Hello,

We sell adjustable beds under our own brand and have the parts made under contract. For the next range we need an electric linear actuator with its mains controller and a two-button handset, about 30,000 sets a year. The beds sell on price, so this must be a cheap product, but we promise ten years of daily use.

The actuator must push 4,000 N and pull 2,000 N over a 250 mm stroke, and run the full stroke in under 50 seconds at full push. Duty is 2 minutes on and 18 off. It must hold 4,000 N without power. It moves only while a button is held and stops by itself at both ends. If that stop fails, it may overrun either end by 6 mm at most.

Our frame is fixed. Both ends take 10 mm pins, parallel, 405 mm apart when retracted. The rear pin passes through a tab 10 mm thick, rounded to 15 mm about the pin. The front pin sits between two cheeks 30 mm apart. Nothing may reach more than 20 mm beyond either pin. The frame puts no side load on the actuator. It has no other mounting point, so the controller has to hang from the same two pins. Actuator and controller together have a space 220 mm across and 100 mm high, loose cords aside.

Supply is 220 V through a GB 1002 plug; the actuator and handset run on 24 V. It lives in a dry bedroom, so IP20 will do, but it should be quiet. The set with its cords should weigh no more than 3.5 kg, because one person fits it lying under the bed. A failed controller should be changeable at the customer's home with a screwdriver.

Please propose a design.

Regards,
Product manager, adjustable beds

## Design

**Fitting 250 mm of travel between pins 405 mm apart**

The frame leaves 405 − 250 = 155 mm for everything that doesn't stroke: rear fork, bearing, gear, nut, overrun and front eye. That decides the layout. A motor in line with the rod is the slimmest form, but a motor of this power is about 95 mm long. Even if it replaced the whole 29 mm of gear hub ahead of the bearing, the actuator would be 66 mm too long. So the motor lies at right angles to the rod and drives a screw through a worm.

For the screw I weigh a ball screw against a trapezoidal one. At a 3 mm lead, a nearly frictionless screw under 4,000 N turns back with 4,000 × 3 / 2π = 1.9 N m, and needs a switched brake. A Tr14 × 3 has a lead angle of 4.4° and locks by itself from a friction of about 0.075. It wastes power, but the duty is short.

Its diameter follows from buckling. At full reach, 264 mm of screw stand between hub and nut thread. With a 10.5 mm root and pinned ends, it buckles at π² × 206,000 × 597 / 264² = 17 kN. A Tr10 × 2, with a 7.5 mm root, would give 4.5 kN, less than the 6 kN at which I let the controller cut out.

**Motor and gear**

At a friction of 0.11 the screw takes 4,000 N × 6.25 mm × 0.19 = 4.8 N m. The brake, at a friction of 0.08, and the bearing add about 0.4, so the wheel needs 5.2 N m. Through 25:1 at 65 %, that is 0.32 N m, or 0.33 with the worm's bush. A bought 24 V motor with 0.055 N m/A and 1 ohm gives this at 6.5 A, 0.5 A of it idle current. It then turns at (24 − 6.5) / 0.055 = 318 rad/s, or 3,040 rpm, and the rod moves at 3,040 / 25 × 3 / 60 = 6.1 mm/s.

The motor loses about 51 W. Over two minutes that warms its 1.03 kg by 51 × 120 / (1.03 × 460) = 13 K. Repeated cycles add 51 × 2 / 20 = 5 W on average; whether the ABS cover then needs vents has still to be worked out.

The wheel is acetal, for quiet running and price. A plain helical wheel touches a worm over a small patch only, so I shape the teeth as a throat that wraps the worm. The pushing flanks open toward the rear and the pulling flanks toward the front. Each flank therefore leaves its own mould half without slides. The rim is moulded over the knurled steel disc of the hub, which backs the teeth and draws off heat.

I estimate 60 to 85 MPa on the flanks at 4,000 N, where I would like 50 for long life. A larger wheel would lower it, but this one is 41.5 mm across in a 43 mm chamber, and housing, rear casting and motor height would all grow. For ten years of use it must grow all the same. The stress falls about as the diameter rises, so the 14 mm of height still free bring it to 41.5 / 55.5 of that, or 45 to 64 MPa; if the final sum stays above 50, the wheel needs a stronger plastic as well. The wheel stays first on the test list.

**Keeping the thrust out of the plastic**

The housing has many openings, so it is moulded in PA6-GF30 with slides on three sides. I don't want 4,000 N in it for years. One 3202 double-row bearing sits in a die-cast aluminium rear clevis. Pushing, the load runs from front pin through rod, nut, screw, hub and bearing straight into the casting. Pulling, a circlip in the same casting holds the bearing. At 6,000 N the bearing's equivalent static load is 0.76 × 6,000 = 4.6 kN, against 6.8.

The rod is 25 × 2.5 mm aluminium tube. Its weakest compressed section is at the nut's thread, where 108 mm² carry 4,000 N at 37 MPa. At the eye, a steel sleeve crosses the rod and backs two glass-filled nylon bushes: 4,000 / (10 × 24) = 17 MPa under the pin. The eye is 29.6 mm wide, for the 30 mm cheeks. The rear fork's gap is 11 mm, for the 10 mm tab.

The outer tube is an aluminium extrusion, because one section can carry four tracks for the nut's keys and a channel for the end switches. Steel would add mass for no use, since the tube carries torque and guides the rod but takes no thrust. At full reach only about 37 mm lie between the nut's rear and the guide cap's front, so the design relies on the frame giving no side load.

**Holding and stopping**

A greased, run-in screw may fall to a friction of 0.05, and then 4,000 N turn it back with about 0.6 N m. A two-turn wrap spring on the hub resists with about 0.5 N m at that friction, and the motor's brushes and worm do the rest. But they act through the wheel's teeth, and if those fail, the loaded bed comes down. The brake must hold 4,000 N alone; its size has to be worked out together with the motor current, since a stronger one drags more both ways, and the start under full push has only about 0.4 A to spare. When the rod extends, the spring opens and drags about 0.4 N m.

For the ends I could sense current alone, but then every full stroke would finish against a hard stop. Two microswitches in the tube's channel break the motor current instead, each with a diode across it so that the motor can run back. If one fails, the nut meets steel 4 mm past the stroke: the hub behind, a collar on the screw's tip in front. Both turn with the screw, so the force stays within the spindle. I estimate 6 kN behind and up to 10 kN in front. The front stop can overload the wheel's teeth, which also help to hold the bed, so the larger wheel must be sized for this force too. Until then the wheel is renewed along with the failed switch.

**A controller that hangs on the actuator**

A 76 × 51 mm open-frame supply doesn't fit in the gear housing, and a failed supply would then cost the whole actuator. It gets its own slim PC-ABS V0 box, 127 × 72 × 36 mm. The box slides along a rail and a groove on the housing, and one screw into its lug locks it. The same screw clamps the tube's socket and lies in a notch of the tube, so it must go back in before the bed is used.

A relay board reverses the motor and shorts it at rest. A transistor starts the motor softly and cuts it off. Motor cable and handset cord plug into the box's end. The coiled handset cord carries relay-coil and signal current only.

**Assembly and service**

The spindle is built up with its bearing and clevis, slid in from the rear and held by four screws. Then come tube plug, nut and rod, stop collar, and the tube with its switch strip. The leads are plugged in through the motor's opening before the motor's worm is turned into mesh. The throat then traps the wheel, so the motor must come off before the spindle can be drawn.

**Against the brief**

- Push 4,000 N, pull 2,000 N: met by calculation once the rod moves. Pushing takes 6.5 A of the cut-out's 9.5, and pulling, with 2.4 N m for the screw and 1.6 for the present brake, about 5 A of 6. The stronger brake will take more, so the pulling limit must be set anew with it. The start under full push isn't shown: at a friction of 0.15 it takes an estimated 10.1 A of the 10.5 allowed, which is tight even before the stronger brake adds its drag. The firmware must also hold off the cut-out for the first half second of each start; to be worked out with the brake, and tested.
- Stroke, and stopping at both ends: 250 mm nominal, ended by the two switches. With coasting I expect up to 4 mm more; to be tested.
- Time: met, 250 / 6.1 = 41 s, against 50.
- Duty: not shown yet. Motor and supply are rated for 7 A at 10 %, against 6.5 A, but their heat in the closed cover and box has to be calculated and tested.
- Holding without power: not met. Above a friction of 0.075 the screw holds alone. Run in to 0.05, it needs 0.6 N m and the spring gives 0.5, so the bed stays up only while the wheel's teeth are sound. The stronger brake has to be worked out, and then tested.
- Overrun: met, 4 mm of 6 at each end.
- Movement only while a button is held: met by the wiring, as each button feeds its own relay's coil. The controller's firmware is still to be written.
- Pins, brackets and the controller's mounting: met. The fork ends 15 mm behind its pin, the rod's cap 16.5 mm ahead of the other, where 20 are allowed. The fork's root clears the tab's round by 4 mm.
- Space: met with the present wheel, about 191 mm of 220 across with the plugs and 86 mm of 100 high. The larger one adds up to 14 mm to both, which leaves no height to spare; to be checked once its size is set.
- Mass: met by estimate, about 2.8 kg of 3.5.
- Supply and IP20: met, with a GB 1002 plug, a 24 V supply and no open gap in the box wider than about 4 mm, against 12.5.
- Controller change: met, with one screw and two plugs.
- Ten years: not met by calculation, with 60 to 85 MPa on the flanks; to be tested with the larger wheel. The acetal nut's thread carries about 7 MPa, and its wear needs a sum as well. Noise: to be tested. Tooth wear at full load is the main doubt. The wheel also has to sit within about 0.15 mm under the worm, and its interlocking mould needs watching for flash.
- Price: not costed; tools and bought parts must be priced for 30,000 sets a year.

There is no manual release: in a power cut the bed stays where it is, as far as brake and wheel hold it.

**Wheel too small, brake too weak**

The model below still has the 41.5 mm wheel and the two-turn spring. Both hold up its release: the spring because people lie on the bed, the wheel because of the ten years.

design.py (build123d, millimetres) builds the pieces and their assembly, and ends with product, the parts list, where each made piece names the folder of its shop programs. Part 1 of 3:

FILE: design.py
"""Furniture linear actuator, 24 V, 4000 N, 250 mm stroke, with its control box and two-button handset."""

import math
from bisect import bisect
from functools import cache
from itertools import accumulate

from build123d import *


# ---------------------------------------------------------------- sizes
# x runs along the rod from the housing's rear face. Heights of the actuator count from the rod's axis.
AXIS_Z = 28
STROKE = 250
REAR_PIN_X, PIN_CENTRES = -28, 405
FRONT_PIN_X = REAR_PIN_X + PIN_CENTRES
PIN_HOLE = 10.2  # both ends take 10 mm clevis pins
DRAFT = 0.6

# Worm gear, 25:1, right-handed, greased like screw and brake drum
MODULE, TEETH, PRESSURE_ANGLE, BACKLASH = 1.5, 25, 20, 0.25
TOOTH_GAIN = 0.3  # the acetal teeth are so much thicker than half the pitch, and the steel thread is thinner
WORM_D, WORM_LEAD, HELIX = 9, 4.78, 9.6
WORM_ROOT, WORM_TOP = WORM_D / 2 - 1.25 * MODULE, WORM_D / 2 + MODULE
WHEEL_D = MODULE * TEETH / math.cos(math.radians(HELIX))
WHEEL_W, WHEEL_LIP_D = 11, 27.5  # the wheel is a rim on the hub's steel disc, which backs the teeth and draws off their heat
WHEEL_OUTSIDE_D, THROAT_R, ROOT_CLEARANCE = 41.5, 3, 0.35  # tips and roots are arcs about the worm's axis, and the flanks envelop its thread
TOOTH_DRAFT, SHUT_OFF = 0.8, 3  # of a flank's open end, and of the steps in the middle of each gap and tip
WORM_X, WORM_Z = 35, 23.5

# Gear housing
HOUSING_L, HOUSING_HALF, HOUSING_R, WALL = 70, 24, 3, 3.2
ROOF_Z, ROOF_HALF, ROOF_SIDE, ROOF_EAVE, ROOF_SETBACK = 44, 10.5, 16.5, 38.5, 10
BARREL_D, BARREL_Y, BARREL_LIP = 68, -28, 4
SOCKET_END, SOCKET_D, SOCKET_HALF, SOCKET_TOP = 106, 42, 11, 40
KEYHOLE_X, KEYHOLE_D, SLIT_W = 77, 3.5, 1.5
CLAMP_X, CLAMP_SEAT = 93, 10.5
CLAMP_Z, CLAMP_NOTCH = 32.5, 4.8  # the screw lies in a notch of the tube
OUTLET_Y, OUTLET_Z, OUTLET_END, OUTLET_BOSS_D, OUTLET_D = -18, 39, 68, 15, 9
RAIL_Y, RAIL_TOP, RAIL_FLOOR, RAIL_UNDER = 21.3, 36.5, 33, 30.3  # upper rail for the box
GROOVE_Y, GROOVE_DEPTH, GROOVE_END, GROOVE_DRAFT = (10, 13.5), 2.8, 11.9, 0.5  # lower rail for the box, whose first lip stops at its end
CHAMBER_D, STOP_X, STOP_T, STOP_W, STOP_R, BULKHEAD_R = 43, 41.5, 2.5, 4, 13, 15
FLUTE_TOP, FLUTE_HALF, CHANNEL_CEILING = 21.2, 14, 35.6  # thin the walls
TUNNEL_D, TUNNEL_WALL, TUNNEL_END = 13.5, 1.85, 11.5  # the worm's own way, walled off from the leads
TIP_BUSH = (5, 8, 10)  # ISO 2795 sintered bush on the worm's tip: 85 N at 0.8 m/s, or 1.4 MPa m/s
TIP_BUSH_PRESS = 0.07  # its seat is so much smaller, and keeps its grip when the nylon is warm and damp
ROOM_D, ROOM_FLOOR, PLUG_FLOOR = 59.9, 24, 19  # wiring room round the tunnel, lower where the plugs go in
PILOT_RIBS, PILOT_RIB_H, PILOT_RIB_L = 6, 0.3, 6  # they centre the motor without play, and one slide forms them and the bush's seat
CORNER_CORE, CORNER_CORE_D, ROOF_CORE_AT, ROOF_CORE_D = 18, 6, (65.2, 38.9), 4.4
MOUNT_CORE_Z, MOUNT_CORE_L = 15, 8  # the fourth corner's core ends short of the motor's screw
PLATE_SCREW = 18.5
PLATE_SCREWS = [(u * PLATE_SCREW, v * PLATE_SCREW) for u in (1, -1) for v in (1, -1)]

# Rear clevis
PLATE_T, PLATE_R, PLATE_SEAT, FORK_D, FORK_W, FORK_GAP, FORK_ROOT = 6, 5, 4, 30, 28.5, 11, 9
SPIGOT_D, SPIGOT_L = 42.9, 26
THRUST_BEARING, THRUST_X = (15, 35, 15.9), 6  # 3202, two angular rows, C0 6.8 kN: 6000 N along it count as 4.6
HUB_X = THRUST_X + THRUST_BEARING[2]
RETAINER_D, RETAINER_T, RETAINER_GROOVE = 37, 1.5, 1.6  # DIN 472 ring: a pull goes from the bearing straight into the clevis
PLIERS_WINDOW, TAIL_SLOT_W = 16, 2.1  # in the spigot's end, for the ring's eyes and the brake spring's tail
SEAT_STOCK, PRESS = 0.4, 0.01

# Wheel hub and brake spring
DRUM_D, DRUM_L, HUB_REAR, HUB_FRONT, KNURL_D, KNURL_L = 20, 8.9, 15.6, 29.1, 31.2, 8.4
HUB_NOSE_D, HUB_SINK_D = 20, 9  # the nose is the nut's rear stop, and backs the screw's core beside both flats
SPRING_WIRE, SPRING_PITCH, SPRING_TURNS, SPRING_BEND, SPRING_TIP, SPRING_X = 2, 2.3, 2, 4, 20.2, 24.7
SPRING_GRIP = 0.8  # its free bore is so much under the drum

# Lead screw, rolled, Tr14 x 3 to ISO 2904; z counts from the shoulder that bears on the hub
SCREW_D, SCREW_PITCH, SCREW_ROOT, FLANK, THREAD_FLAT = 14, 3, 10.5, 15, 1.05
SCREW_X, THREAD_L = HUB_X + HUB_FRONT, 298
SHANK_D, SHANK_FLATS, SHANK_L, STUD_D, STUD_END = 10, 8.2, 42, 8, 57  # the Lock nut is tightened to 6 N m
SHANK_RELIEF_D, SHANK_RELIEF_L = 9, 2
NOSE_L, NOSE_TAP, NOSE_TAP_DEPTH, NOSE_DRILL_DEPTH = 6.8, 6, 20, 23
# Should an end switch fail, the nut stops 4 mm past the stroke: on the Stop collar in front, on the Wheel hub behind
COLLAR_D, COLLAR_T, COLLAR_NECK, COLLAR_L, TIP_GUIDE_D = 19, 3, 14, 7, 19.6
TIP_WASHER = (6.4, 18, 1.6)

# Drive nut
NUT_X, NUT_L, NUT_BODY_L, NUT_D, NUT_BEVEL = 55, 40, 16, 28.6, 4
NUT_MINOR, NUT_MAJOR, NUT_RECESS_D, NUT_RECESS_L = 11, 14.5, 15, 10
NUT_CORE_L, NUT_WEB, NUT_FLUTES, NUT_FLUTE_W, NUT_FLUTE_R = 11.5, 2.8, 10, 1.9, 8.5
CAM_W, CAM_R = 4, 15.9  # presses the end switches
LUG_W, LUG_R, LUG_ANGLE = 5.6, 15.7, 45
ROD_THREAD, ROD_PITCH, ROD_THREAD_L, ROD_THREAD_RELIEF = 22, 1.5, 26, 3

# Rod
ROD_D, ROD_BORE, ROD_END = 25, 20, 391
ROD_X = NUT_X + NUT_BODY_L
LOCK_PIN, LOCK_PIN_AT = (2, 4), 20  # reaches into a flute of the nut: it locks the thread and squares the eye to the rear pin
BUSH_D, BUSH_FLANGE_D, BUSH_SPAN = 13, 19, 29.6
SLEEVE_D, SLEEVE_L, BUSH_PRESS = 16, 24.6, 0.09  # a steel sleeve, bored to their draft, backs both bushes all along: 17 MPa under the pin at 4000 N
BUSH_WAIST, BUSH_DRAFT = 9, 0.75  # the bore is narrowest here, so that a bending pin doesn't ride on its edge
CAP_T = 2.5
CAP_PLUG_D, CAP_PLUG_L, CAP_WALL, CAP_TONGUE = 19.7, 3, 1.6, 2.4

# Outer tube
TUBE_X, TUBE_END, TUBE_D, CHANNEL_W, CHANNEL_TOP = 47, 340, 35, 13, 32
TUBE_BORE, TRACK_W, TRACK_R, CHANNEL_WALL = 29, 6, 16, 1.3
TUBE_STEP_L, TUBE_STEP_Z = 12.2, 18.5  # the channel is cut back here, to lay the strip's headers open
STRIP_X, STRIP_W, STRIP_Z, STRIP_GAP, STRIP_RIB, BOARD_T = STOP_X + STOP_T + 0.2, 10, 29, 0.3, 0.9, 1.6
STRIP_L = TUBE_END - STRIP_X - STRIP_GAP
GUIDE_T, GUIDE_L, PLUG_T, PLUG_L = 2.5, 12, 3, 2.5
SNAP_BACK, SNAP_Z, SNAP_HOLE = 9.3, 20.8, 4

# End switches, subminiature pattern 19.8 x 6.4 x 10.2
SWITCH_SIZE, SWITCH_PINS = (19.8, 6.4, 10.2), (-8.1, 0.7, 8.1)
# The cam lifts a lever 3.2 mm, and the switch opens at 2. From there the rod coasts 2 to 4 mm, and has 5 or more at each end.
LEVER_PIVOT, LEVER_L, LEVER_RISE, LEVER_BUMP, LEVER_SWING = (-7.5, 9.8), 16, 3.7, 1.2, 11.3
SWITCH_X = (NUT_X + NUT_BEVEL + 10, NUT_X + STROKE + NUT_BODY_L - NUT_BEVEL - 8)
PIN_STUB, TAPE_SIZE = 1.1, (22, 8, 0.15)  # their pins are cropped to this after soldering, and taped over
HEADER_X, HEADER_SIZE, HEADER_DEPTH, LEAD_PLUG_L, LEAD_PITCH = (47.6, 54.6), (6.6, 7.4), 6, 8, 3  # motor cable, then motor; the first stops the strip on the tunnel's wall
HEADER_WALL, HEADER_CATCH = 0.7, 3

# Motor; z counts from its mounting face toward the cover's end
COVER_END, COVER_WALL, COVER_DRAFT, COVER_R = 98, 2, 0.8, 3
COVER_FROM = -BARREL_Y - HOUSING_HALF
LABEL_FROM, LABEL_TO, LABEL_ARC, STICKER_X, STICKER_D, FILM = 17, 69, 134, 32, 17, 0.1
CAN_D, CAN_L, SHAFT_D, END_BOSS_D, END_BOSS_H = 60, 90, 10, 26, 5
MOUNT_R, MOUNT_ANGLE, MOUNT_BOSS_D, MOUNT_DEPTH = 24, -21, 8, 10.6  # two screws pass through the motor, between its magnets
COVER_SCREW_R, COVER_SCREW_ANGLE, COVER_WELL, COVER_TAP, COVER_TAP_DEPTH = 22, 12, 1, 3, 7
LEAD_WAY = (-13, 17)
WORM_TIP, WORM_FROM, WORM_TO = -45, -34, -11

# Control box; x along it from its middle, y up from its bottom, z from the seam toward the actuator
BOX_X, BOX_Y = 61, 42.5
BOX_L, BOX_FACE_L, BOX_HALF, BOX_R, BOX_BAND, BOX_WALL = 127, 123, 18, 4, 3, 2.6
BOX_H, BOX_SHOULDER = 72, 66
HOOK_X, HOOK_T, HOOK_LIPS, HOOK_LIP_W = (10, 68), 3, (17, 39, 61), 10
LUG_BOSS_D, LUG_SPAN, LUG_RISE = 9, 18, 8.5
CLEAT_X, CLEAT_Z, CLEAT_D, CLEAT_T, CLEAT_RISE = 23, -11, 17, 3.5, 3
INLET_X, INLET_NECK, INLET_SIZE = -42, (10, 8), (15, 8, 15)
BOX_SCREWS = [(x, y) for x in (-52.5, 52.5) for y in (10, 56.5)]
BOARD_Z = -9.8  # underside of both boards
SUPPLY_AT, SUPPLY_SIZE, SUPPLY_HOLES = (-8.6, 32.5), (76.2, 50.8), (69.85, 44.45)  # 3 x 2 inch open frame
SUPPLY_SCREWS = [(SUPPLY_AT[0] + u * SUPPLY_HOLES[0] / 2, SUPPLY_AT[1] + v * SUPPLY_HOLES[1] / 2) for u in (1, -1) for v in (1, -1)]
SUPPLY_IN, SUPPLY_OUT = (-29, 9), (22, 20)  # its terminal block and its header
RELAY_OUTLINE = [(30, 4.2), (49, 4.2), (49, 14.8), (59.3, 14.8), (59.3, 51.7), (49, 51.7), (49, 63), (30, 63)]
RELAY_SCREWS, RELAY_IN, HEADER_PITCH, HEADER_HOLE = [(45.1, 8.2), (45.1, 59)], (35.3, 58), 3.96, 1.7
JACK_Y, JACK_FACE, JACK_SIZE, JACK_HOLE = (42.5, 24), 59.8, (14, 17, 17), 15.2
DIN_D, DIN_DEPTH, DIN_BARREL_D, DIN_HEAD, DIN_TAIL = 13, 9, 15, 23, 25  # the shell is DIN 41524's
DIN_BEAD_D, DIN_BEAD_L = 16, 1.7  # on each plug: it snaps behind the box's wall

# Handset; x from its top toward the cord, z from the seam
HANDSET_AT, HANDSET_TURN = (159.2, -18.5, 16), -90.4
HANDSET_L, HANDSET_HALF, HANDSET_CROWN, HANDSET_WALL = 184, 27.8, 11.5, 2
HANDSET_BACK = [(0, 15), (12, 16), (30, 16), (66, 9.5), (108, 9.5), (140, 16), (148, 16), (HANDSET_L, 16)]  # depth of the waisted back
HANDSET_ROWS = [(x, -HANDSET_HALF, HANDSET_HALF, -depth, HANDSET_CROWN, (3.3, 2.8), 0) for x, depth in HANDSET_BACK]
HANDSET_ENDS = dict(start=(3, "flat"), end=(33, "dome"))
PANEL_Z, PANEL_FROM, PANEL_TO, PANEL_RAMP, PANEL_LINES, NOSE_BEVEL = 9, 14, 128, 6, (37, 98, 124), 6
KEY_X, KEY_L, KEY_W, KEY_ANGLE, KEY_GAP, KEY_TOP, KEY_PITCH, KEY_TRAVEL = 67.5, 47, 20, 105.4, 2, 10.8, 24, 0.3
KEY_PLAY, KEY_LIFT = 0.35, 0.5  # round a key and over its flange, so that the shell can't hold it down
HANDSET_SCREWS = [(24, 13), (24, -13), (146, 13), (146, -13)]
KEY_BOARD, KEY_BOARD_SCREWS, KEY_PADS = (52, 40), [(-18, 0), (18, 0)], [(22, y) for y in (7, 11, 15)]
TAIL_HOLE, TAIL_SLEEVE = 7, 22

# Cords
MAINS_D, MOTOR_CABLE_D, HANDSET_CORD_D, CORE_D, SIGNAL_D = 5.6, 5, 4.5, 1.8, 1.2
COIL_AT, COIL_HEADING, COIL_D, COIL_PITCH, COIL_TURNS = (123, -140), -96.8, 16, 5.5, 42
MAINS_PLUG_AT, MAINS_PLUG_TURN, MAINS_PLUG_TILT, MAINS_PLUG_D, MAINS_PLUG_H, MAINS_PLUG_TAIL = (358, 57), -12, 52, 32, 17, 42
BLADE, BLADE_L, BLADE_R, EARTH_L, EARTH_R = (6.3, 1.5), 18, 7.9, 21, 10.3  # GB 1002, 10 A

# Tapping screws: diameter -> head diameter, head height, pilot, clearance hole
TAPPING = {2.9: (5.5, 2.4, 2.3, 3.2), 4.2: (8, 3.5, 3.3, 4.5)}
SPRUNG = 0.5  # a wave washer under its screw, drawn flat


# ---------------------------------------------------------------- sketches and plain bodies
def tan(degrees):
    return math.tan(math.radians(degrees))


def polar(r, degrees):
    return r * math.cos(math.radians(degrees)), r * math.sin(math.radians(degrees))


def outline(points, plane=Plane.XY):
    """A polygon on a plane, facing the way the plane does."""
    area = sum(a[0] * b[1] - b[0] * a[1] for a, b in zip(points, points[1:] + points[:1]))
    return plane * Face(Wire.make_polygon(points if area > 0 else points[::-1]))


def half_section(points):
    """(radius, z) points, to be revolved about Z."""
    return outline(points, Plane.XZ)


def post(at, way, d, length, draft=DRAFT):
    """A boss or a core pin: d at its root, narrowing along its way."""
    plane = Plane(origin=at, z_dir=way)
    return Solid.make_cone(d / 2, d / 2 - length * tan(draft), length, plane) if draft else Solid.make_cylinder(d / 2, length, plane)


def pilot(at, way, screw, depth):
    """A moulded hole for a tapping screw; it has the pilot's size halfway down."""
    return post(at, way, TAPPING[screw][2] + depth * tan(DRAFT), depth)


def slab(xs, ys, zs):
    (x0, x1), (y0, y1), (z0, z1) = sorted(xs), sorted(ys), sorted(zs)
    return Solid.make_box(x1 - x0, y1 - y0, z1 - z0, Plane(origin=(x0, y0, z0)))


def thread_grooves(root, beyond, flat, flank, lead, start, turns):
    """The turns of a right-handed groove: its floor, flat wide, lies at radius root and passes +X at z = start."""
    mouth = flat / 2 + abs(beyond - root) * tan(flank)
    profile = half_section([(root, -flat / 2), (beyond, -mouth), (beyond, mouth), (root, flat / 2)])
    turn = Solid.sweep(profile, Wire([Edge.make_helix(lead, lead, root)]), is_frenet=True)
    return [Pos(0, 0, start + k * lead) * turn for k in range(turns)]


def section(x, y0, y1, z0, z1, n, mid, slope, side):
    """Half of a full-cornered oval across X, above or below mid; it leans in from mid by slope."""
    y, half = (y0 + y1) / 2, (y1 - y0) / 2
    high, power = (z1 - mid, n[0]) if side > 0 else (z0 - mid, n[1])
    lean = min(slope * abs(high), 0.6 * half)
    turns = [k * math.pi / 400 for k in range(401)]
    rise = [abs(math.sin(t)) ** (2 / power) if 0 < k < 400 else 0 for k, t in enumerate(turns)]
    fine = [Vector(x, y + (half - lean * r) * math.copysign(abs(math.cos(t)) ** (2 / power), math.cos(t)), mid + high * r) for t, r in zip(turns, rise)]
    run = [0, *accumulate((b - a).length for a, b in zip(fine, fine[1:]))]
    spots = [(bisect(run, s := run[-1] * k / 12) - 1, s) for k in range(1, 12)]
    points = [fine[0], *(fine[i] + (fine[i + 1] - fine[i]) * ((s - run[i]) / (run[i + 1] - run[i])) for i, s in spots), fine[-1]]
    ways = [Vector(0, -lean, way * high).normalized() * (run[-1] / 12) for way in (1, -1)]
    return Wire([Edge.make_spline(points, ways, parameters=list(range(13)), scale=False), Edge.make_line((x, y0, mid), (x, y1, mid))])


def rounded(row, depth, how):
    """Rows that close an end over depth, as a "dome" or "flat" with a round edge."""
    x, y0, y1, z0, z1, n, mid = row
    y, rows = (y0 + y1) / 2, []
    for f in (0.12, 0.2, 0.3, 0.4, 0.5, 0.6, 0.7, 0.8, 0.87, 0.93, 0.97, 0.99, 1):
        k, edge = (f, 0) if how == "dome" else (1, abs(depth) * (1 - f))
        rows.append((x + depth * (1 - math.sqrt(1 - f * f)), y + (y0 - y) * k + edge, y + (y1 - y) * k - edge, mid + (z0 - mid) * k + edge, mid + (z1 - mid) * k - edge, n, mid))
    return rows


def even(rows, count=40):
    """Rows at even steps, on curves that pass through the given ones without overshoot."""
    flat = [r[:5] for r in rows]
    steps = [math.hypot(b[0] - a[0], max(abs(v - u) for u, v in zip(a[1:], b[1:]))) for a, b in zip(flat, flat[1:])]
    rates = [[(v - u) / h for u, v in zip(a, b)] for a, b, h in zip(flat, flat[1:], steps)]
    slopes = [rates[0], *([2 * p * q / (p + q) if p * q > 0 else 0 for p, q in zip(a, b)] for a, b in zip(rates, rates[1:])), rates[-1]]
    out = []
    for i in range(count):
        s, k = i * sum(steps) / (count - 1), 0
        while k < len(steps) - 1 and s > steps[k]:
            s, k = s - steps[k], k + 1
        t, h = s / steps[k], steps[k]
        row = [(1 + 2 * t) * (1 - t) ** 2 * a + t * (1 - t) ** 2 * h * p + t * t * (3 - 2 * t) * b + t * t * (t - 1) * h * q for a, b, p, q in zip(flat[k], flat[k + 1], slopes[k], slopes[k + 1])]
        out.append((*row, *rows[0][5:]))
    return out


def half_body(rows, side, wall, start, end, draft=1.5):
    """A smooth half along X through rows (x, y0, y1, z0, z1, fullness, seam). With a wall it is the room inside, and reaches 1 past the seam."""
    rows = [(r[0], r[1] + wall, r[2] - wall, r[3] + wall, r[4] - wall, *r[5:]) for r in rows]
    first, last = (rows[0][0] + wall, *rows[0][1:]), (rows[-1][0] - wall, *rows[-1][1:])
    rows = even(rounded(first, max(start[0] - wall, 1), start[1]) + rows[1:-1] + rounded(last, wall - end[0], end[1])[::-1])
    rows = [(*r[:6], r[6] - side * bool(wall)) for r in rows]
    near = [(rows[max(k - 1, 0)], rows[min(k + 1, len(rows) - 1)]) for k in range(len(rows))]
    steep = [min(math.hypot(1, abs(b[1] - a[1]) / (b[0] - a[0])), 4) for a, b in near]
    return Solid.make_loft([section(*r, tan(draft) * s, side) for r, s in zip(rows, steep)])


X, Y, Z = Vector(1, 0, 0), Vector(0, 1, 0), Vector(0, 0, 1)
CUT, KEEP = Mode.SUBTRACT, Mode.INTERSECT
MOUNT_SCREWS = [polar(MOUNT_R, MOUNT_ANGLE + turn) for turn in (0, 180)]
COVER_SCREWS = [polar(COVER_SCREW_R, COVER_SCREW_ANGLE + turn) for turn in (0, 180)]


# ---------------------------------------------------------------- gear housing
def drafted_from_parting(points, corners=()):
    """A section across the housing, drafted both ways from the parting plane through the motor's axis."""
    with BuildSketch() as across:
        add(outline(points))
        if corners:
            fillet([v for v in across.vertices() if (round(v.X, 1), round(v.Y, 1)) in corners], HOUSING_R)
    with BuildPart() as bar:
        extrude(Plane.YZ.offset(WORM_X) * across.face(), HOUSING_L - WORM_X, taper=DRAFT)
        mirror(about=Plane.YZ.offset(WORM_X))
    return bar.part


def keyhole_section(d, half, top):
    """A circle with a channel standing on it: the outline of the tube and of its socket."""
    with BuildSketch() as shape:
        Circle(d / 2)
        Rectangle(2 * half, top, align=(Align.CENTER, Align.MIN))
        fillet(shape.vertices().group_by(Axis.Y)[-1], 1.2)
        fillet([v for v in shape.vertices() if abs(abs(v.X) - half) < 0.01 and v.Y < d / 2], 1)
    return shape.face()


@cache
def housing_skin():
    h, half = HOUSING_HALF, TIP_BUSH[1] / 2 + 2
    across = [(-h, -h), (h, -h), (h, h), (ROOF_SIDE, h), (ROOF_SIDE, RAIL_UNDER),
              (h, RAIL_UNDER), (h, RAIL_TOP), (RAIL_Y, RAIL_TOP), (RAIL_Y, RAIL_FLOOR), (ROOF_SIDE, RAIL_FLOOR), (ROOF_SIDE, ROOF_EAVE),
              (ROOF_HALF, ROOF_Z), (-ROOF_HALF - 1, ROOF_Z), (-ROOF_HALF - 1, h), (-h, h)]
    with BuildPart() as barrel:  # its crown falls to the roof at 45 degrees
        add(post((WORM_X, BARREL_Y, WORM_Z), Y, BARREL_D, -BARREL_Y - ROOF_HALF + 0.5, 0))
        add(drafted_from_parting([(-34, -20), (4 - ROOF_HALF, -20), (4 - ROOF_HALF, ROOF_Z - 4), (-ROOF_HALF - 14, ROOF_Z + 14), (-34, ROOF_Z + 14)]), mode=KEEP)
    with BuildPart() as skin:
        add(drafted_from_parting(across, [(u, v) for u in (-h, h) for v in (-h, h)]))
        extrude(outline([(0, h), (ROOF_SETBACK + 1, ROOF_Z + 2), (0, ROOF_Z + 2)], Plane.XZ), 30, both=True, mode=CUT)
        add(slab((HOUSING_L - 1, HOUSING_L), (SOCKET_HALF, h), (h - 0.1, ROOF_Z)), mode=CUT)  # thins the wall beside the socket
        add(barrel.part)
        add(post((WORM_X, BARREL_Y, WORM_Z), -Y, BARREL_D - 2 * COVER_WALL - 0.3, BARREL_LIP, 3))  # pilot for the motor cover
        extrude(Plane.YZ.offset(HOUSING_L) * keyhole_section(SOCKET_D, SOCKET_HALF, SOCKET_TOP), SOCKET_END - HOUSING_L, taper=DRAFT)
        add(post((WORM_X + 15, OUTLET_Y, OUTLET_Z), X, OUTLET_BOSS_D, OUTLET_END - WORM_X - 15))
        over_tip = [(WORM_X - half, ROOF_SIDE - 1), (WORM_X + half, ROOF_SIDE - 1), (WORM_X + half, h - 0.4), (WORM_X, h - 0.1), (WORM_X - half, h - 0.4)]
        extrude(outline(over_tip, Plane.XY.offset(h - HOUSING_R - 1)), RAIL_UNDER - h + HOUSING_R + 2)  # round the worm's bush
    return skin.part


def rail_groove():
    (g0, g1), floor = GROOVE_Y, GROOVE_DEPTH - HOUSING_HALF
    with BuildPart() as groove:
        extrude(outline([(g0, floor - 6), (g1, floor - 6), (g1, floor), (g0, floor)], Plane.YZ.offset(GROOVE_END)), HOUSING_L - GROOVE_END, taper=-GROOVE_DRAFT)
    return groove.part


@cache
def worm_tunnel():
    """The motor's pilot, the worm's way and the seat of the bush, on one axis."""
    face, (_, seat_d, seat_l) = (WORM_X, -HOUSING_HALF, WORM_Z), TIP_BUSH
    r, depth = CAN_D / 2, COVER_FROM + BARREL_LIP + 1
    rib = outline([(r, 0), (r, PILOT_RIB_L), (r + 2 * PILOT_RIB_H, PILOT_RIB_L + 2), (r + 2 * PILOT_RIB_H, 0)], Plane.XZ.offset(-0.6))
    with BuildPart() as tunnel:
        add(post(face, -Y, CAN_D + 2 * PILOT_RIB_H, depth, -DRAFT))
        with Locations(Plane(origin=face, x_dir=X, z_dir=-Y)), PolarLocations(0, PILOT_RIBS, start_angle=180 / PILOT_RIBS):
            add(Solid.extrude(rib, -1.2 * Y), mode=CUT)
        add(post(face, Y, TUNNEL_D, HOUSING_HALF + TUNNEL_END, 0.5))
        add([post((WORM_X, TUNNEL_END, WORM_Z), Y, seat_d - TIP_BUSH_PRESS, seat_l, 0), post((WORM_X, TUNNEL_END, WORM_Z), Y, seat_d + 1, 0.6, 45)])
    return tunnel.part


@cache
def wiring_room():
    """It opens toward the motor and into the tube's channel. The tunnel's wall and the motor's face shut it off from the gears."""
    face_y, half = -HOUSING_HALF, TUNNEL_D / 2 + TUNNEL_WALL
    side, ceiling = ROOF_SIDE - WALL + 0.5, ROOF_Z - WALL
    mouth, depth = Plane.XZ.offset(-face_y), side - face_y + 1
    with BuildSketch() as tunnel_wall:
        with Locations((WORM_X, WORM_Z - half)):
            SlotOverall(4 * half, 2 * half, rotation=90)
    with BuildSketch() as screw_boss:
        with Locations(Pos(WORM_X, WORM_Z) * Rot(0, 0, MOUNT_ANGLE + 180) * Pos(MOUNT_R + MOUNT_BOSS_D / 2, 0)):
            Rectangle(MOUNT_BOSS_D, 0.7 * MOUNT_BOSS_D)
            with Locations((-MOUNT_BOSS_D / 2, 0)):
                Circle(MOUNT_BOSS_D / 2)
    floor = outline([(0, 0), (HOUSING_L, 0), (HOUSING_L, PLUG_FLOOR), (WORM_X, PLUG_FLOOR), (WORM_X, ROOM_FLOOR), (0, ROOM_FLOOR)])
    with BuildPart() as room:
        add(post((WORM_X, face_y, WORM_Z), Y, ROOM_D, depth))
        for left_standing in (floor, tunnel_wall.face(), screw_boss.face()):
            extrude(mouth * left_standing, -depth, taper=-DRAFT, mode=CUT)
        extrude(outline([(face_y - 1, 10), (side, 10), (side, ceiling - 3.8), (side - 3.8, ceiling - 0.4),
                         (-ROOF_HALF - 1, ceiling), (face_y - 1, ceiling - face_y - ROOF_HALF)], Plane.YZ), HOUSING_L, mode=KEEP)
    return room.part


def mount_holes():
    """Pilots for the motor's screws; the rear one runs on, to core its boss."""
    (front, rear), through = [(WORM_X + u, -HOUSING_HALF, WORM_Z + v) for u, v in MOUNT_SCREWS], HOUSING_HALF + ROOF_SIDE - WALL
    return [pilot(front, Y, 4.2, MOUNT_DEPTH), post(rear, Y, TAPPING[4.2][2] + 0.2, through, 0.5)]


@cache
def clamp_slit():
    top = Plane.XY.offset(SOCKET_TOP + 1)
    with BuildSketch() as keyhole:
        with Locations((KEYHOLE_X, 0)):
            Circle(KEYHOLE_D / 2)
            Rectangle(SOCKET_END - KEYHOLE_X + 2, SLIT_W, align=(Align.MIN, Align.CENTER))
    with BuildPart() as slit:
        extrude(top.rotated((180, 0, 0)) * keyhole.face(), SOCKET_TOP + 1 - CHANNEL_TOP, taper=DRAFT)
    return slit.part


def box_side_cores():
    """They thin the roof and the corner under the worm's bush; the box covers their mouths."""
    outside, (x, z) = HOUSING_HALF + 2, ROOF_CORE_AT
    return [post((x, outside, z), -Y, ROOF_CORE_D, outside + CHANNEL_W / 2 + 4), *(post((WORM_X + side * 4.5, outside, WORM_Z - 6.3), -Y, 3.4, 9) for side in (1, -1))]


@cache
def gear_chamber():
    """All that opens toward the rear. Flutes keep the square walls even. Two stops below and a bulkhead above carry the tube plug."""
    end, half, low = HOUSING_L - WALL, FLUTE_HALF, FLUTE_TOP - GROOVE_DEPTH + 0.5
    flutes = [(0, -half, half, FLUTE_TOP, WORM_X - TUNNEL_D / 2 - 2), (90, -half, half, FLUTE_TOP, end), (180, -half, 0, low, end), (180, -4, half, FLUTE_TOP, end), (270, -half, half, FLUTE_TOP, end)]
    screw_x, screw_z = WORM_X + MOUNT_SCREWS[0][0], WORM_Z + MOUNT_SCREWS[0][1]
    with BuildPart() as chamber:
        add([post((0, 0, 0), X, CHAMBER_D, STOP_X), post((0, 0, 0), X, CHAMBER_D + 0.8, 0.5, 45), post((STOP_X, 0, 0), X, TUBE_D + 4, end - STOP_X)])
        for turn, y0, y1, top, length in flutes:
            with BuildSketch(Plane.YZ.rotated((turn, 0, 0))):
                with Locations(((y0 + y1) / 2, top)):
                    RectangleRounded(y1 - y0, 12, 1.8, align=(Align.CENTER, Align.MAX))
            extrude(amount=length, taper=DRAFT)
        with BuildSketch(Plane.YZ.offset(STOP_X)):
            with PolarLocations(STOP_R, 2, start_angle=225, angular_range=180):
                Rectangle(12, STOP_W, align=(Align.MIN, Align.CENTER))
            add(outline([polar(BULKHEAD_R, 45), polar(30, 45), polar(30, 135), polar(BULKHEAD_R, 135)]))
        extrude(amount=end - STOP_X, taper=-DRAFT, mode=CUT)
        with BuildSketch(Plane.YZ.offset(screw_x - MOUNT_BOSS_D / 2)):  # under the motor's front screw
            with Locations((-STOP_R + 2, screw_z - MOUNT_BOSS_D / 2)):
                Rectangle(15, 8, align=(Align.MAX, Align.MIN))
        extrude(amount=end - screw_x + MOUNT_BOSS_D / 2, taper=-DRAFT, mode=CUT)
    return chamber.part


@cache
def tube_socket():
    """All that the tube enters; three narrow ribs centre it and two clamp its channel."""
    depth = SOCKET_END - STOP_X - STOP_T
    grown = depth * tan(DRAFT) + 0.05
    mouth = Plane(origin=(SOCKET_END, 0, 0), x_dir=-Y, z_dir=-X)
    with BuildPart() as socket:
        extrude(mouth * keyhole_section(TUBE_D + 2 * grown, CHANNEL_W / 2 + grown, CHANNEL_CEILING), depth, taper=DRAFT)
        for face, turn, shift in [(TUBE_D / 2, a, 0) for a in (30, 150, 270)] + [(CHANNEL_W / 2, 0, 28), (CHANNEL_W / 2, 180, 28)]:
            side = outline([(HOUSING_L - WALL, face), (SOCKET_END - 3, face), (SOCKET_END - 0.5, face + 1.2), (HOUSING_L - WALL, face + 1.2)])
            plan = outline([(HOUSING_L - WALL - 1, -0.7), (SOCKET_END, -0.25), (SOCKET_END, 0.25), (HOUSING_L - WALL - 1, 0.7)], Plane.XZ)
            add(Pos(0, 0, shift) * Rot(turn, 0, 0) * (Solid.extrude(Pos(0, 0, -1) * side, 2 * Z) & Solid.extrude(plan, TUBE_D * Y)), mode=CUT)
    return socket.part


@cache
def make_gear_housing():
    h = HOUSING_HALF
    with BuildPart() as housing:
        add(housing_skin())
        add(gear_chamber(), mode=CUT)
        add([pilot((0, y, z), X, 4.2, 26) for y, z in PLATE_SCREWS], mode=CUT)
        # From the front: the tube's socket, the rail's groove, the cores of the corners and the cable's outlet
        add([tube_socket(), rail_groove()], mode=CUT)
        for y, z, floor in [(1, -1, 28), (-1, -1, 28), (1, 1, STOP_X + STOP_T)]:
            add(post((HOUSING_L, y * CORNER_CORE, z * CORNER_CORE), -X, CORNER_CORE_D, HOUSING_L - floor), mode=CUT)
        add(post((HOUSING_L, -CORNER_CORE, MOUNT_CORE_Z), -X, ROOF_CORE_D, MOUNT_CORE_L), mode=CUT)
        add(post((OUTLET_END + 2, OUTLET_Y, OUTLET_Z), -X, OUTLET_D + 0.2, 17), mode=CUT)
        # From the motor's side
        add(worm_tunnel(), mode=CUT)
        add(wiring_room(), mode=CUT)
        add(mount_holes(), mode=CUT)
        add(post((CLAMP_X, -CLAMP_SEAT - 2, CLAMP_Z), Y, TAPPING[4.2][3] + 0.2, 2 * CLAMP_SEAT + 4), mode=CUT)
        add(slab((CLAMP_X - 4.5, SOCKET_END), (-CLAMP_SEAT, -CLAMP_SEAT - 2), (CLAMP_Z - 4.5, SOCKET_TOP + 1)), mode=CUT)
        add([clamp_slit(), *box_side_cores()], mode=CUT)
    return housing.part


# ---------------------------------------------------------------- rear clevis and spindle
@cache
def clevis_casting():
    tip, seat_d = REAR_PIN_X - FORK_D / 2, THRUST_BEARING[1] - 2 * SEAT_STOCK
    lean = (-tip - PLATE_T) * tan(1)
    with BuildPart() as fork:
        add(post((0, 0, -PLATE_T + 1), -Z, FORK_D, -tip - PLATE_T + 2, 1))
        with BuildSketch(Plane.YZ):  # the prongs end in a round about the pin
            with Locations((0, REAR_PIN_X)):
                Circle(FORK_D / 2)
                Rectangle(FORK_D + 4, -REAR_PIN_X, align=(Align.CENTER, Align.MIN))
        extrude(amount=FORK_D, both=True, mode=KEEP)
        extrude(outline([(-FORK_W / 2, 0), (FORK_W / 2, 0), (FORK_W / 2 - lean - 0.2, tip - 1), (-FORK_W / 2 + lean + 0.2, tip - 1)], Plane.XZ), FORK_D, both=True, mode=KEEP)
        with BuildSketch(Plane.XZ) as gap:
            Polygon((-FORK_GAP / 2, -FORK_ROOT), (-FORK_GAP / 2 - lean, tip - 1), (FORK_GAP / 2 + lean, tip - 1), (FORK_GAP / 2, -FORK_ROOT), align=None)
            fillet(gap.vertices().group_by(Axis.Y)[-1], 2)
        extrude(amount=FORK_D, both=True, mode=CUT)
    with BuildPart() as casting:
        with BuildSketch(Plane.XY.rotated((180, 0, 0))):
            RectangleRounded(2 * HOUSING_HALF, 2 * HOUSING_HALF, PLATE_R)
        extrude(amount=PLATE_T, taper=2)
        add(fork.part)
        add(post((0, 0, 0), Z, SPIGOT_D, SPIGOT_L, 1.2))
        with BuildSketch(Plane.XZ) as pocket:  # bearing seat with stock, and room for the lock nut
            Polygon((0, -6.6), (6, -6.6), (8.5, -4.2), (9, -1), (13.4, -1), (14, THRUST_X + SEAT_STOCK), (seat_d / 2 - 0.3, THRUST_X + SEAT_STOCK), (seat_d / 2 + 0.2, SPIGOT_L + 1), (0, SPIGOT_L + 1), align=None)
            fillet([v for v in pocket.vertices() if v.X > 1 and v.Y < 0], 1)
        revolve(axis=Axis.Z, mode=CUT)
        for x, y, width, floor in ((SPRING_BEND, SPIGOT_D / 2, TAIL_SLOT_W, SPRING_X - 1.7), (0, -SPIGOT_D / 2, PLIERS_WINDOW, HUB_X + 0.4)):
            with BuildSketch(Plane.XY.offset(floor)):
                with Locations((x, y)):
                    Rectangle(width, 16)
            extrude(amount=SPIGOT_L - floor, taper=-2, mode=CUT)
        add([post((x, y, 0), -Z, TAPPING[4.2][3] + 0.5, PLATE_T, 3) for x, y in PLATE_SCREWS], mode=CUT)
        add([post((x, y, -PLATE_SEAT), -Z, TAPPING[4.2][0] + 0.2, PLATE_T - PLATE_SEAT, -3) for x, y in PLATE_SCREWS], mode=CUT)
    return casting.part


@cache
def make_rear_clevis():
    r = THRUST_BEARING[1] / 2
    with BuildPart() as clevis:
        add(clevis_casting())
        revolve(half_section([(0, THRUST_X), (r, THRUST_X), (r, SPIGOT_L - 0.5), (r + 0.5, SPIGOT_L), (0, SPIGOT_L)]), Axis.Z, mode=CUT)
        add(post((0, 0, HUB_X), Z, RETAINER_D, RETAINER_GROOVE, 0), mode=CUT)
        add(post((-FORK_D, 0, REAR_PIN_X), X, PIN_HOLE, 2 * FORK_D, 0), mode=CUT)
    return clevis.part


def flatted(d, across):
    with BuildSketch() as shape:
        Circle(d / 2)
        Rectangle(d + 1, across, mode=KEEP)
    return shape.face()


def hub_profile(stock=0.0):
    """(radius, z) from the rear end; z = 0 is the shoulder that the bearing's inner ring lies on. Stock is left for grinding."""
    seat, drum, front = (THRUST_BEARING[0] + PRESS) / 2 + stock, DRUM_D / 2 + stock, HUB_NOSE_D / 2
    disc, disc_end = KNURL_D / 2, DRUM_L + KNURL_L
    return [(seat - 0.5, -HUB_REAR), (seat, 0.5 - HUB_REAR), (seat, 0), (drum - 0.5, 0), (drum, 0.5), (drum, DRUM_L), (disc - 0.5, DRUM_L), (disc, DRUM_L + 0.5),
            (disc, disc_end - 0.5), (disc - 0.5, disc_end), (front, disc_end), (front, HUB_FRONT - 0.5), (front - 0.5, HUB_FRONT)]


@cache
def make_wheel_hub():
    with BuildPart() as hub:
        revolve(half_section([(0, -HUB_REAR)] + hub_profile() + [(0, HUB_FRONT)]), Axis.Z)
        extrude(flatted(SHANK_D, SHANK_FLATS), HUB_FRONT + 1, both=True, mode=CUT)
        with Locations((0, 0, HUB_FRONT)):
            CounterSinkHole(1, HUB_SINK_D / 2, counter_sink_angle=90)
    return hub.part


def gap_root(z):
    """The root is an arc about the worm's axis; z = 0 is the middle of the throat."""
    return WORM_Z - math.sqrt((WORM_TOP + ROOT_CLEARANCE) ** 2 - z ** 2)


def gap_flank(r, z):
    """Degrees from a gap's middle that the worm's thread sweeps at radius r as the two turn together, with backlash and a round root."""
    def swept(turn):
        x, y = polar(r, turn)
        worm_r = math.hypot(WORM_Z - x, z)
        half = (WORM_LEAD / 2 - TOOTH_GAIN) / 2 + (WORM_D / 2 - worm_r) * tan(PRESSURE_ANGLE)
        nose = min(max(worm_r - WORM_TOP, 0) / ROOT_CLEARANCE, 1)
        advance = WORM_LEAD * math.atan2(z, WORM_Z - x) / math.tau
        return half * math.sqrt(1 - nose ** 2) + advance + abs(WHEEL_D / 2 * math.radians(turn) - y)

    reach = math.degrees(math.acos(min(gap_root(z) / r, 1)))
    return math.degrees(max(swept(reach * k / 100) for k in range(101)) / (WHEEL_D / 2))


def gap_section(z):
    """One side of the gap about +X. Root and flank wrap the worm up to their deepest places, and from there run out toward +Z with draft."""
    root, out, run_out, flank = gap_root(min(z, 0)), WHEEL_OUTSIDE_D / 2 + 0.3, max(z, 0), []
    levels = [z - run_out * k / 40 for k in range(41)]
    for r in (root + (out - root) * (k / 14) ** 2 for k in range(15)):
        turn = max(gap_flank(r, level) + math.degrees((z - level) * tan(TOOTH_DRAFT) / r) for level in levels if gap_root(level) <= r)
        root_draft = run_out * tan(TOOTH_DRAFT) * max(1 - (r - root) / ROOT_CLEARANCE, 0)
        flank.append(Vector(*polar(r - root_draft, turn), z))
    back = [flank[-1], (out, -2 * MODULE, z), (flank[0].X, -2 * MODULE, z), flank[0]]
    return Face(Wire([Edge.make_spline(flank, parameters=list(range(len(flank)))), *(Edge.make_line(a, b) for a, b in zip(back, back[1:]))]))


def half_pitch(profile):
    """A half section, revolved from the middle of the gap about +X to the middle of the next tooth; both ends lean open toward +Z."""
    with BuildPart() as sector:
        revolve(Rot(0, 0, -180 / TEETH) * profile, Axis.Z, 540 / TEETH)
        for normal in (90, 180 / TEETH - 90):
            split(bisect_by=Plane(origin=(0, 0, 0), z_dir=(*polar(1, normal), tan(SHUT_OFF))))
    return sector.part


@cache
def half_gap():
    """The room beside one flank and over half of its tooth's throated tip."""
    w, tip, throat = WHEEL_W / 2, WHEEL_OUTSIDE_D / 2, WORM_Z - THROAT_R
    with BuildSketch(Plane.XZ) as over_tip:
        add(outline([(tip, -w), (tip + 1, -w), (tip + 1, w), (throat - w * tan(TOOTH_DRAFT), w), (throat, 0), (tip - w * tan(TOOTH_DRAFT), 0)]))
        with Locations((WORM_Z, 0)):
            Circle(THROAT_R)
    with BuildPart() as gap:
        loft([gap_section(k / 2 - w) for k in range(2 * WHEEL_W + 2)])
        revolve(Rot(0, 0, -360 / TEETH) * over_tip.sketch, Axis.Z, 720 / TEETH)
        add(half_pitch(half_section([(KNURL_D / 2, -w), (tip + 1, -w), (tip + 1, w), (KNURL_D / 2, w)])), mode=KEEP)
    return gap.part


@cache
def make_worm_wheel():
    """Throated wheel. The pushing flanks open toward the rear and the pulling flanks toward the front, so that each leaves its half of the mould."""
    tip, w, lip = WHEEL_OUTSIDE_D / 2 + 0.5, WHEEL_W / 2, WHEEL_LIP_D / 2
    with BuildPart() as wheel:
        revolve(half_section([(lip, 0), (lip + 0.1, w), (tip, w), (tip, -w), (lip + 0.1, -w)]), Axis.Z)
        revolve(Pos(0, 0, HUB_X - WORM_X) * half_section([(0, -HUB_REAR)] + hub_profile() + [(0, HUB_FRONT)]), Axis.Z, mode=CUT)
        for turn in (0, 180):
            with PolarLocations(0, TEETH, start_angle=180 / TEETH):
                add(Rot(turn, 0, 0) * half_gap(), mode=CUT)
    return wheel.part


@cache
def make_brake_spring():
    """Wrap spring. It opens as the rod extends, and drags 0.4 N m; turned back, it tightens and drags 0.5 N m at a friction of 0.05, 1.6 at 0.11."""
    r = (DRUM_D + SPRING_WIRE) / 2
    knee = (r + SPRING_BEND, -SPRING_BEND, 0)
    with BuildPart() as spring:
        with BuildLine() as wire:
            Line((SPRING_TIP, -SPRING_BEND, 0), knee)
            TangentArc(knee, (r, 0, 0), tangent=-X)
        with BuildSketch(Plane(origin=wire.line @ 0, z_dir=-X)):
            Circle(SPRING_WIRE / 2)
        sweep()
        coil = Edge.make_helix(SPRING_PITCH, SPRING_PITCH * SPRING_TURNS, r)
        with BuildSketch(Plane.XZ):
            with Locations((r, 0)):
                Circle(SPRING_WIRE / 2)
        sweep(path=coil, is_frenet=True)
    return spring.part


GROOVE_START = -SCREW_PITCH


def tapped_hole(d, tap_depth, drill, drill_depth):
    """From z = 0 downward: the thread at its major diameter, then the drill with its point."""
    return half_section([(0, 0), (d / 2, 0), (d / 2, -tap_depth), (drill / 2, -tap_depth), (drill / 2, -drill_depth), (0, -drill_depth - 0.3 * drill)])


@cache
def make_lead_screw():
    """Rolled bar with a flatted journal at each end, for the hub and for the stop collar."""
    r, shank, stud, end = SCREW_D / 2, SHANK_D / 2 - 0.03, STUD_D / 2, THREAD_L + NOSE_L
    with BuildPart() as screw:
        revolve(half_section([(0, -STUD_END), (stud - 0.8, -STUD_END), (stud, 0.8 - STUD_END), (stud, -SHANK_L), (shank, 1 - SHANK_L),
                              (shank, -SHANK_RELIEF_L), (SHANK_RELIEF_D / 2, -SHANK_RELIEF_L / 2), (SHANK_RELIEF_D / 2, 0), (r, 0),
                              (r, THREAD_L - 0.5), (r - 0.5, THREAD_L), (shank, THREAD_L), (shank, end - 0.5), (shank - 0.5, end), (0, end)]), Axis.Z)
        revolve(Pos(0, 0, end) * tapped_hole(NOSE_TAP, NOSE_TAP_DEPTH, NOSE_TAP - 1, NOSE_DRILL_DEPTH), Axis.Z, mode=CUT)
        for side in (1, -1):
            add([slab((-SHANK_D, SHANK_D), (side * (SHANK_FLATS / 2 - 0.03), side * SHANK_D), span) for span in ((-SHANK_L - 1, 0), (THREAD_L, end))], mode=CUT)
        add(thread_grooves(SCREW_ROOT / 2, r + 0.3, THREAD_FLAT, FLANK, SCREW_PITCH, GROOVE_START, THREAD_L // SCREW_PITCH + 3), mode=CUT)
    return screw.part


COLLAR_BORE = (SHANK_D + 0.15, SHANK_FLATS + 0.15)
COLLAR_PROFILE = [(0, 0), (COLLAR_D / 2, 0), (COLLAR_D / 2, COLLAR_T), (COLLAR_NECK / 2 + 0.3, COLLAR_T), (COLLAR_NECK / 2, COLLAR_T + 0.3), (COLLAR_NECK / 2, COLLAR_L), (0, COLLAR_L)]


@cache
def make_stop_collar():
    """The nut's stop. Its flats take the nut's friction, so that this can't undo the tip screw; the tip guide rides on its neck."""
    with BuildPart() as collar:
        revolve(half_section(COLLAR_PROFILE), Axis.Z)
        extrude(flatted(*COLLAR_BORE), COLLAR_L, mode=CUT)
    return collar.part


@cache
def make_tip_guide():
    r, bore, length = TIP_GUIDE_D / 2, COLLAR_NECK / 2 + 0.12, COLLAR_L - COLLAR_T - 0.3
    with BuildPart() as guide:
        revolve(half_section([(bore + 0.4, 0), (r - 0.5, 0), (r, 0.5), (r, 2), (r - 0.03, length - 0.5), (r - 0.5, length), (bore + 0.05, length), (bore, 0.4)]), Axis.Z)
    return guide.part


# ---------------------------------------------------------------- nut, rod and tube
def lugs(length, tip=LUG_R):
    """Four keys for the tube's tracks, from z = 0."""
    with BuildPart() as keys:
        with BuildSketch():
            with PolarLocations(tip - 2, 4, start_angle=LUG_ANGLE):
                Rectangle(4, LUG_W)
            Circle(tip, mode=KEEP)
        extrude(amount=length, taper=DRAFT)
    return keys.part

@cache
def nut_moulding():
    r, spigot = NUT_D / 2, ROD_THREAD / 2
    with BuildPart() as nut:
        revolve(half_section([(0, 0), (ROD_D / 2, 0), (r, NUT_BEVEL), (r - 0.09, NUT_BODY_L - NUT_BEVEL), (ROD_D / 2, NUT_BODY_L), (spigot + 0.45, NUT_BODY_L), (spigot + 0.2, NUT_L), (0, NUT_L)]), Axis.Z)
        add(Pos(0, 0, NUT_BEVEL) * lugs(NUT_BODY_L - NUT_BEVEL - 0.5))
        add(Pos(0, 0, NUT_BEVEL) * Rot(180, 0, 0) * lugs(NUT_BEVEL - 0.5))
        with BuildSketch(Plane.XZ):
            Polygon((-ROD_D / 2 + 1, 0), (-ROD_D / 2, 0), (-CAM_R, NUT_BEVEL), (0.08 - CAM_R, NUT_BODY_L - NUT_BEVEL), (-ROD_D / 2, NUT_BODY_L), (-ROD_D / 2 + 1, NUT_BODY_L), align=None)
        extrude(amount=CAM_W / 2, both=True)
        revolve(half_section([(9.3, 0), (11.3, 0), (11.1, NUT_CORE_L), (9.5, NUT_CORE_L)]), Axis.Z, mode=CUT)
        with BuildSketch(Plane.XY.offset(NUT_L)):  # flutes keep the spigot's wall from sinking
            with PolarLocations(NUT_FLUTE_R, NUT_FLUTES):
                Rectangle(3.3, NUT_FLUTE_W, align=(Align.MIN, Align.CENTER))
        extrude(amount=NUT_CORE_L + NUT_WEB - NUT_L, taper=DRAFT, mode=CUT)
        with BuildSketch(Plane.XY.offset(NUT_L)):  # two of them are widened for the lock pin
            with PolarLocations(ROD_D / 2 - LOCK_PIN[1] - 0.4, 2):
                Rectangle(LOCK_PIN[1], LOCK_PIN[0] + 0.6, align=(Align.MIN, Align.CENTER))
        extrude(amount=NUT_BODY_L + LOCK_PIN_AT - LOCK_PIN[0] - NUT_L, taper=DRAFT, mode=CUT)
        add(post((0, 0, 0), Z, NUT_RECESS_D + 0.2, NUT_RECESS_L), mode=CUT)
        add(post((0, 0, NUT_RECESS_L), Z, NUT_RECESS_D - 0.1, 2.2, 45), mode=CUT)  # lead-in for the screw
        add(post((0, 0, NUT_RECESS_L), Z, NUT_MINOR - 0.1, NUT_L - NUT_RECESS_L), mode=CUT)
    return nut.part


NUT_SPIGOT = [(ROD_THREAD / 2 - 1, NUT_L), (ROD_THREAD / 2, NUT_L - 1), (ROD_THREAD / 2, NUT_BODY_L + ROD_THREAD_RELIEF), (ROD_THREAD / 2 - 1, NUT_BODY_L + ROD_THREAD_RELIEF), (ROD_THREAD / 2 - 1, NUT_BODY_L)]
NUT_GROOVE_START = (SCREW_X + GROOVE_START + SCREW_PITCH / 2 - NUT_X) % SCREW_PITCH + SCREW_PITCH


@cache
def make_drive_nut():
    turns = int((NUT_L - NUT_GROOVE_START) / SCREW_PITCH) + 2
    with BuildPart() as nut:
        add(nut_moulding())
        revolve(half_section(NUT_SPIGOT + [(ROD_THREAD / 2 + 1, NUT_BODY_L), (ROD_THREAD / 2 + 1, NUT_L)]), Axis.Z, mode=CUT)
        add(post((0, 0, 0), Z, NUT_MINOR, NUT_L, 0), mode=CUT)
        add(thread_grooves(NUT_MAJOR / 2, NUT_MINOR / 2 - 0.3, THREAD_FLAT, FLANK, SCREW_PITCH, NUT_GROOVE_START, turns), mode=CUT)
    return nut.part


@cache
def make_rod():
    r, length, bore = ROD_D / 2, ROD_END - ROD_X, ROD_BORE / 2
    with BuildPart() as rod:
        revolve(half_section([(ROD_THREAD / 2, 0), (r - 0.3, 0), (r, 0.3), (r, length - 0.4), (r - 0.4, length), (bore + 0.5, length), (bore, length - 0.5),
                              (bore, ROD_THREAD_L + ROD_THREAD_RELIEF), (ROD_THREAD / 2, ROD_THREAD_L + ROD_THREAD_RELIEF)]), Axis.Z)
        add(post((-ROD_D, 0, FRONT_PIN_X - ROD_X), X, SLEEVE_D, 2 * ROD_D, 0), mode=CUT)
        add(post((0, 0, LOCK_PIN_AT), -Y, LOCK_PIN[0], ROD_D, 0), mode=CUT)
    return rod.part


SLEEVE_OUTSIDE = [(SLEEVE_D / 2 - 0.4, 0), (SLEEVE_D / 2 - 0.03, -0.4), (SLEEVE_D / 2 - 0.03, 0.4 - SLEEVE_L), (SLEEVE_D / 2 - 0.4, -SLEEVE_L)]
SLEEVE_INSIDE = [(BUSH_D / 2 + 0.3, 0), (BUSH_D / 2, -0.3), (BUSH_D / 2 - (SLEEVE_L / 2 - 0.3) * tan(BUSH_DRAFT), -SLEEVE_L / 2), (BUSH_D / 2, 0.3 - SLEEVE_L), (BUSH_D / 2 + 0.3, -SLEEVE_L)]


@cache
def make_eye_sleeve():
    with BuildPart() as sleeve:
        revolve(half_section(SLEEVE_OUTSIDE + SLEEVE_INSIDE[::-1]), Axis.Z)
    return sleeve.part


@cache
def make_pin_bush():
    """z = 0 is the rod's axis, which runs along X; the flange sits on the rod like a saddle, and hides the sleeve's end."""
    top, seat = BUSH_SPAN / 2, SLEEVE_L / 2
    with BuildPart() as bush:
        add(post((0, 0, 7), Z, BUSH_FLANGE_D, top - 7, 1))
        fillet(bush.edges().sort_by(Axis.Z)[-1], 0.8)
        add(post((-ROD_D, 0, 0), X, ROD_D, 2 * ROD_D, 0), mode=CUT)
        add(post((0, 0, seat), -Z, SLEEVE_D + 0.1, 6, -1), mode=CUT)
        add(post((0, 0, seat + 0.5), -Z, BUSH_D + BUSH_PRESS, seat + 0.3, BUSH_DRAFT))
        chamfer(bush.edges().sort_by(Axis.Z)[0], 0.3)
        add([post((0, 0, BUSH_WAIST), way, PIN_HOLE, top, -BUSH_DRAFT) for way in (Z, -Z)], mode=CUT)
        add(post((0, 0, top), -Z, PIN_HOLE + 1.2, 0.6, 45), mode=CUT)
    return bush.part


@cache
def make_rod_cap():
    """z = 0 is the rod's end. A ring centres it, and the sleeve passes through the eye of its tongue and holds it."""
    r, eye, bore = ROD_D / 2, FRONT_PIN_X - ROD_END, SLEEVE_D + 0.2
    with BuildPart() as cap:
        with BuildSketch(Plane.YZ):
            with Locations((0, eye)):
                Circle(CAP_PLUG_D / 2 + 0.2)
                Rectangle(CAP_PLUG_D + 0.4, -eye, align=(Align.CENTER, Align.MIN))
                Circle(bore / 2, mode=CUT)
        extrude(amount=CAP_TONGUE, both=True)
        extrude(outline([(-CAP_TONGUE / 2, 0), (CAP_TONGUE / 2, 0), (CAP_TONGUE / 2 - 0.3, 2 * eye), (0.3 - CAP_TONGUE / 2, 2 * eye)], Plane.XZ), r, both=True, mode=KEEP)
        add(post((0, 0, 0), -Z, ROD_D, CAP_PLUG_L, 0) - post((0, 0, 0), -Z, CAP_PLUG_D - 2 * CAP_WALL, CAP_PLUG_L, -1))
        add(post((0, 0, 0), -Z, CAP_PLUG_D, 2 * ROD_D), mode=KEEP)
        with BuildSketch(Plane.XZ) as profile:
            Polygon((0, 0), (r, 0), (r - 0.1, CAP_T), (0, CAP_T), align=None)
            fillet(profile.vertices().group_by(Axis.Y)[-1].sort_by(Axis.X)[-1], 1.5)
        revolve(axis=Axis.Z)
    return cap.part


@cache
def tube_section():
    inner, under = CHANNEL_W / 2 - CHANNEL_WALL, STRIP_Z - BOARD_T
    with BuildSketch() as hollow:  # bore, four tracks for the nut, and the channel with the strip's slot
        with PolarLocations(TRACK_R - 2, 4, start_angle=LUG_ANGLE):
            Rectangle(6, TRACK_W)
        Circle(TRACK_R, mode=KEEP)
        Circle(TUBE_BORE / 2)
        ledge = inner - STRIP_RIB
        side = [(inner, 10), (inner, under - 1.4), (ledge, under - 1.4), (ledge, under - 0.1), (inner, under - 0.1), (inner, STRIP_Z + 0.2), (ledge, STRIP_Z + 0.2), (ledge, CHANNEL_TOP - CHANNEL_WALL)]
        add(outline(side + [(-x, y) for x, y in side[::-1]]))
        fillet(hollow.vertices(), 0.4)
    return Face(keyhole_section(TUBE_D, CHANNEL_W / 2, CHANNEL_TOP).outer_wire(), [hollow.face().outer_wire()])


@cache
def make_outer_tube():
    length = TUBE_END - TUBE_X
    with BuildPart() as tube:
        extrude(tube_section(), length, dir=Z)
        add(slab((-CHANNEL_W, CHANNEL_W), (TUBE_STEP_Z, CHANNEL_TOP + 1), (0, TUBE_STEP_L)), mode=CUT)
        add(post((-CHANNEL_W, SNAP_Z, length - SNAP_BACK), X, SNAP_HOLE, 2 * CHANNEL_W, 0), mode=CUT)
        add(post((-CHANNEL_W, CLAMP_Z, CLAMP_X - TUBE_X), X, CLAMP_NOTCH, 2 * CHANNEL_W, 0), mode=CUT)
    return tube.part


@cache
def make_tube_plug():
    """z = 0 is the face that the tube stands on. It shuts the gear chamber, clear of the hub and of the nut at its stop."""
    bore, spigot = HUB_NOSE_D / 2 + 0.4, TUBE_BORE / 2 - 0.06
    with BuildPart() as plug:
        revolve(half_section([(bore + 0.5, -PLUG_T), (TUBE_D / 2 - 0.6, -PLUG_T), (TUBE_D / 2 - 0.05, 0.5 - PLUG_T), (TUBE_D / 2 - 0.05, 0), (spigot, 0), (spigot - 0.05, PLUG_L - 0.5), (spigot - 0.5, PLUG_L),
                              (spigot - 3, PLUG_L), (spigot - 3.1, 0), (bore, 0), (bore, 0.5 - PLUG_T)]), Axis.Z)
        add(lugs(PLUG_L - 0.6) - post((0, 0, 0), Z, 2 * spigot - 2, PLUG_L, 0))
    return plug.part


SNAP_FACE = CHANNEL_W / 2 - CHANNEL_WALL - 0.1


@cache
def make_guide_cap():
    """z = 0 is the tube's mouth."""
    bore, spigot, catch = ROD_D / 2 + 0.1, TUBE_BORE / 2 - 0.05, 1.35 - SNAP_BACK
    with BuildPart() as cap:
        extrude(keyhole_section(TUBE_D, CHANNEL_W / 2, CHANNEL_TOP), GUIDE_T, dir=Z)
        chamfer(cap.faces().sort_by(Axis.Z)[-1].edges(), 0.6)
        revolve(half_section([(0, 0), (spigot, 0), (spigot - 0.12, 0.6 - GUIDE_L), (spigot - 0.5, -GUIDE_L), (0, -GUIDE_L)]), Axis.Z)
        revolve(half_section([(0, GUIDE_T), (bore, GUIDE_T), (bore, 0), (bore + 0.12, 0.5 - GUIDE_L), (bore + 0.5, -GUIDE_L), (0, -GUIDE_L)]), Axis.Z, mode=CUT)
        for side in (1, -1):  # snap arms in the channel
            with BuildSketch(Plane.XY):
                with Locations((side * (SNAP_FACE - 0.7), SNAP_Z)):
                    Rectangle(1.4, 5)
            extrude(amount=-GUIDE_L, taper=DRAFT)
            barb = [(SNAP_FACE - 0.5, catch), (SNAP_FACE + 0.8, catch), (SNAP_FACE + 0.8, catch - 0.5), (SNAP_FACE - 0.5, catch - 3.6)]
            extrude(outline([(side * x, z) for x, z in barb], Plane.XZ.offset(-SNAP_Z)), 1.1, both=True)
    return cap.part


def bare_board(shape, holes):
    with BuildPart() as board:
        extrude(shape, BOARD_T, dir=Z)
        add([post((x, y, 0), Z, TAPPING[2.9][3], BOARD_T, 0) for x, y in holes], mode=CUT)
    return board.part


@cache
def make_switch_strip():
    with BuildPart() as strip:
        Box(STRIP_L, STRIP_W, BOARD_T, align=(Align.MIN, Align.CENTER, Align.MIN))
    return strip.part
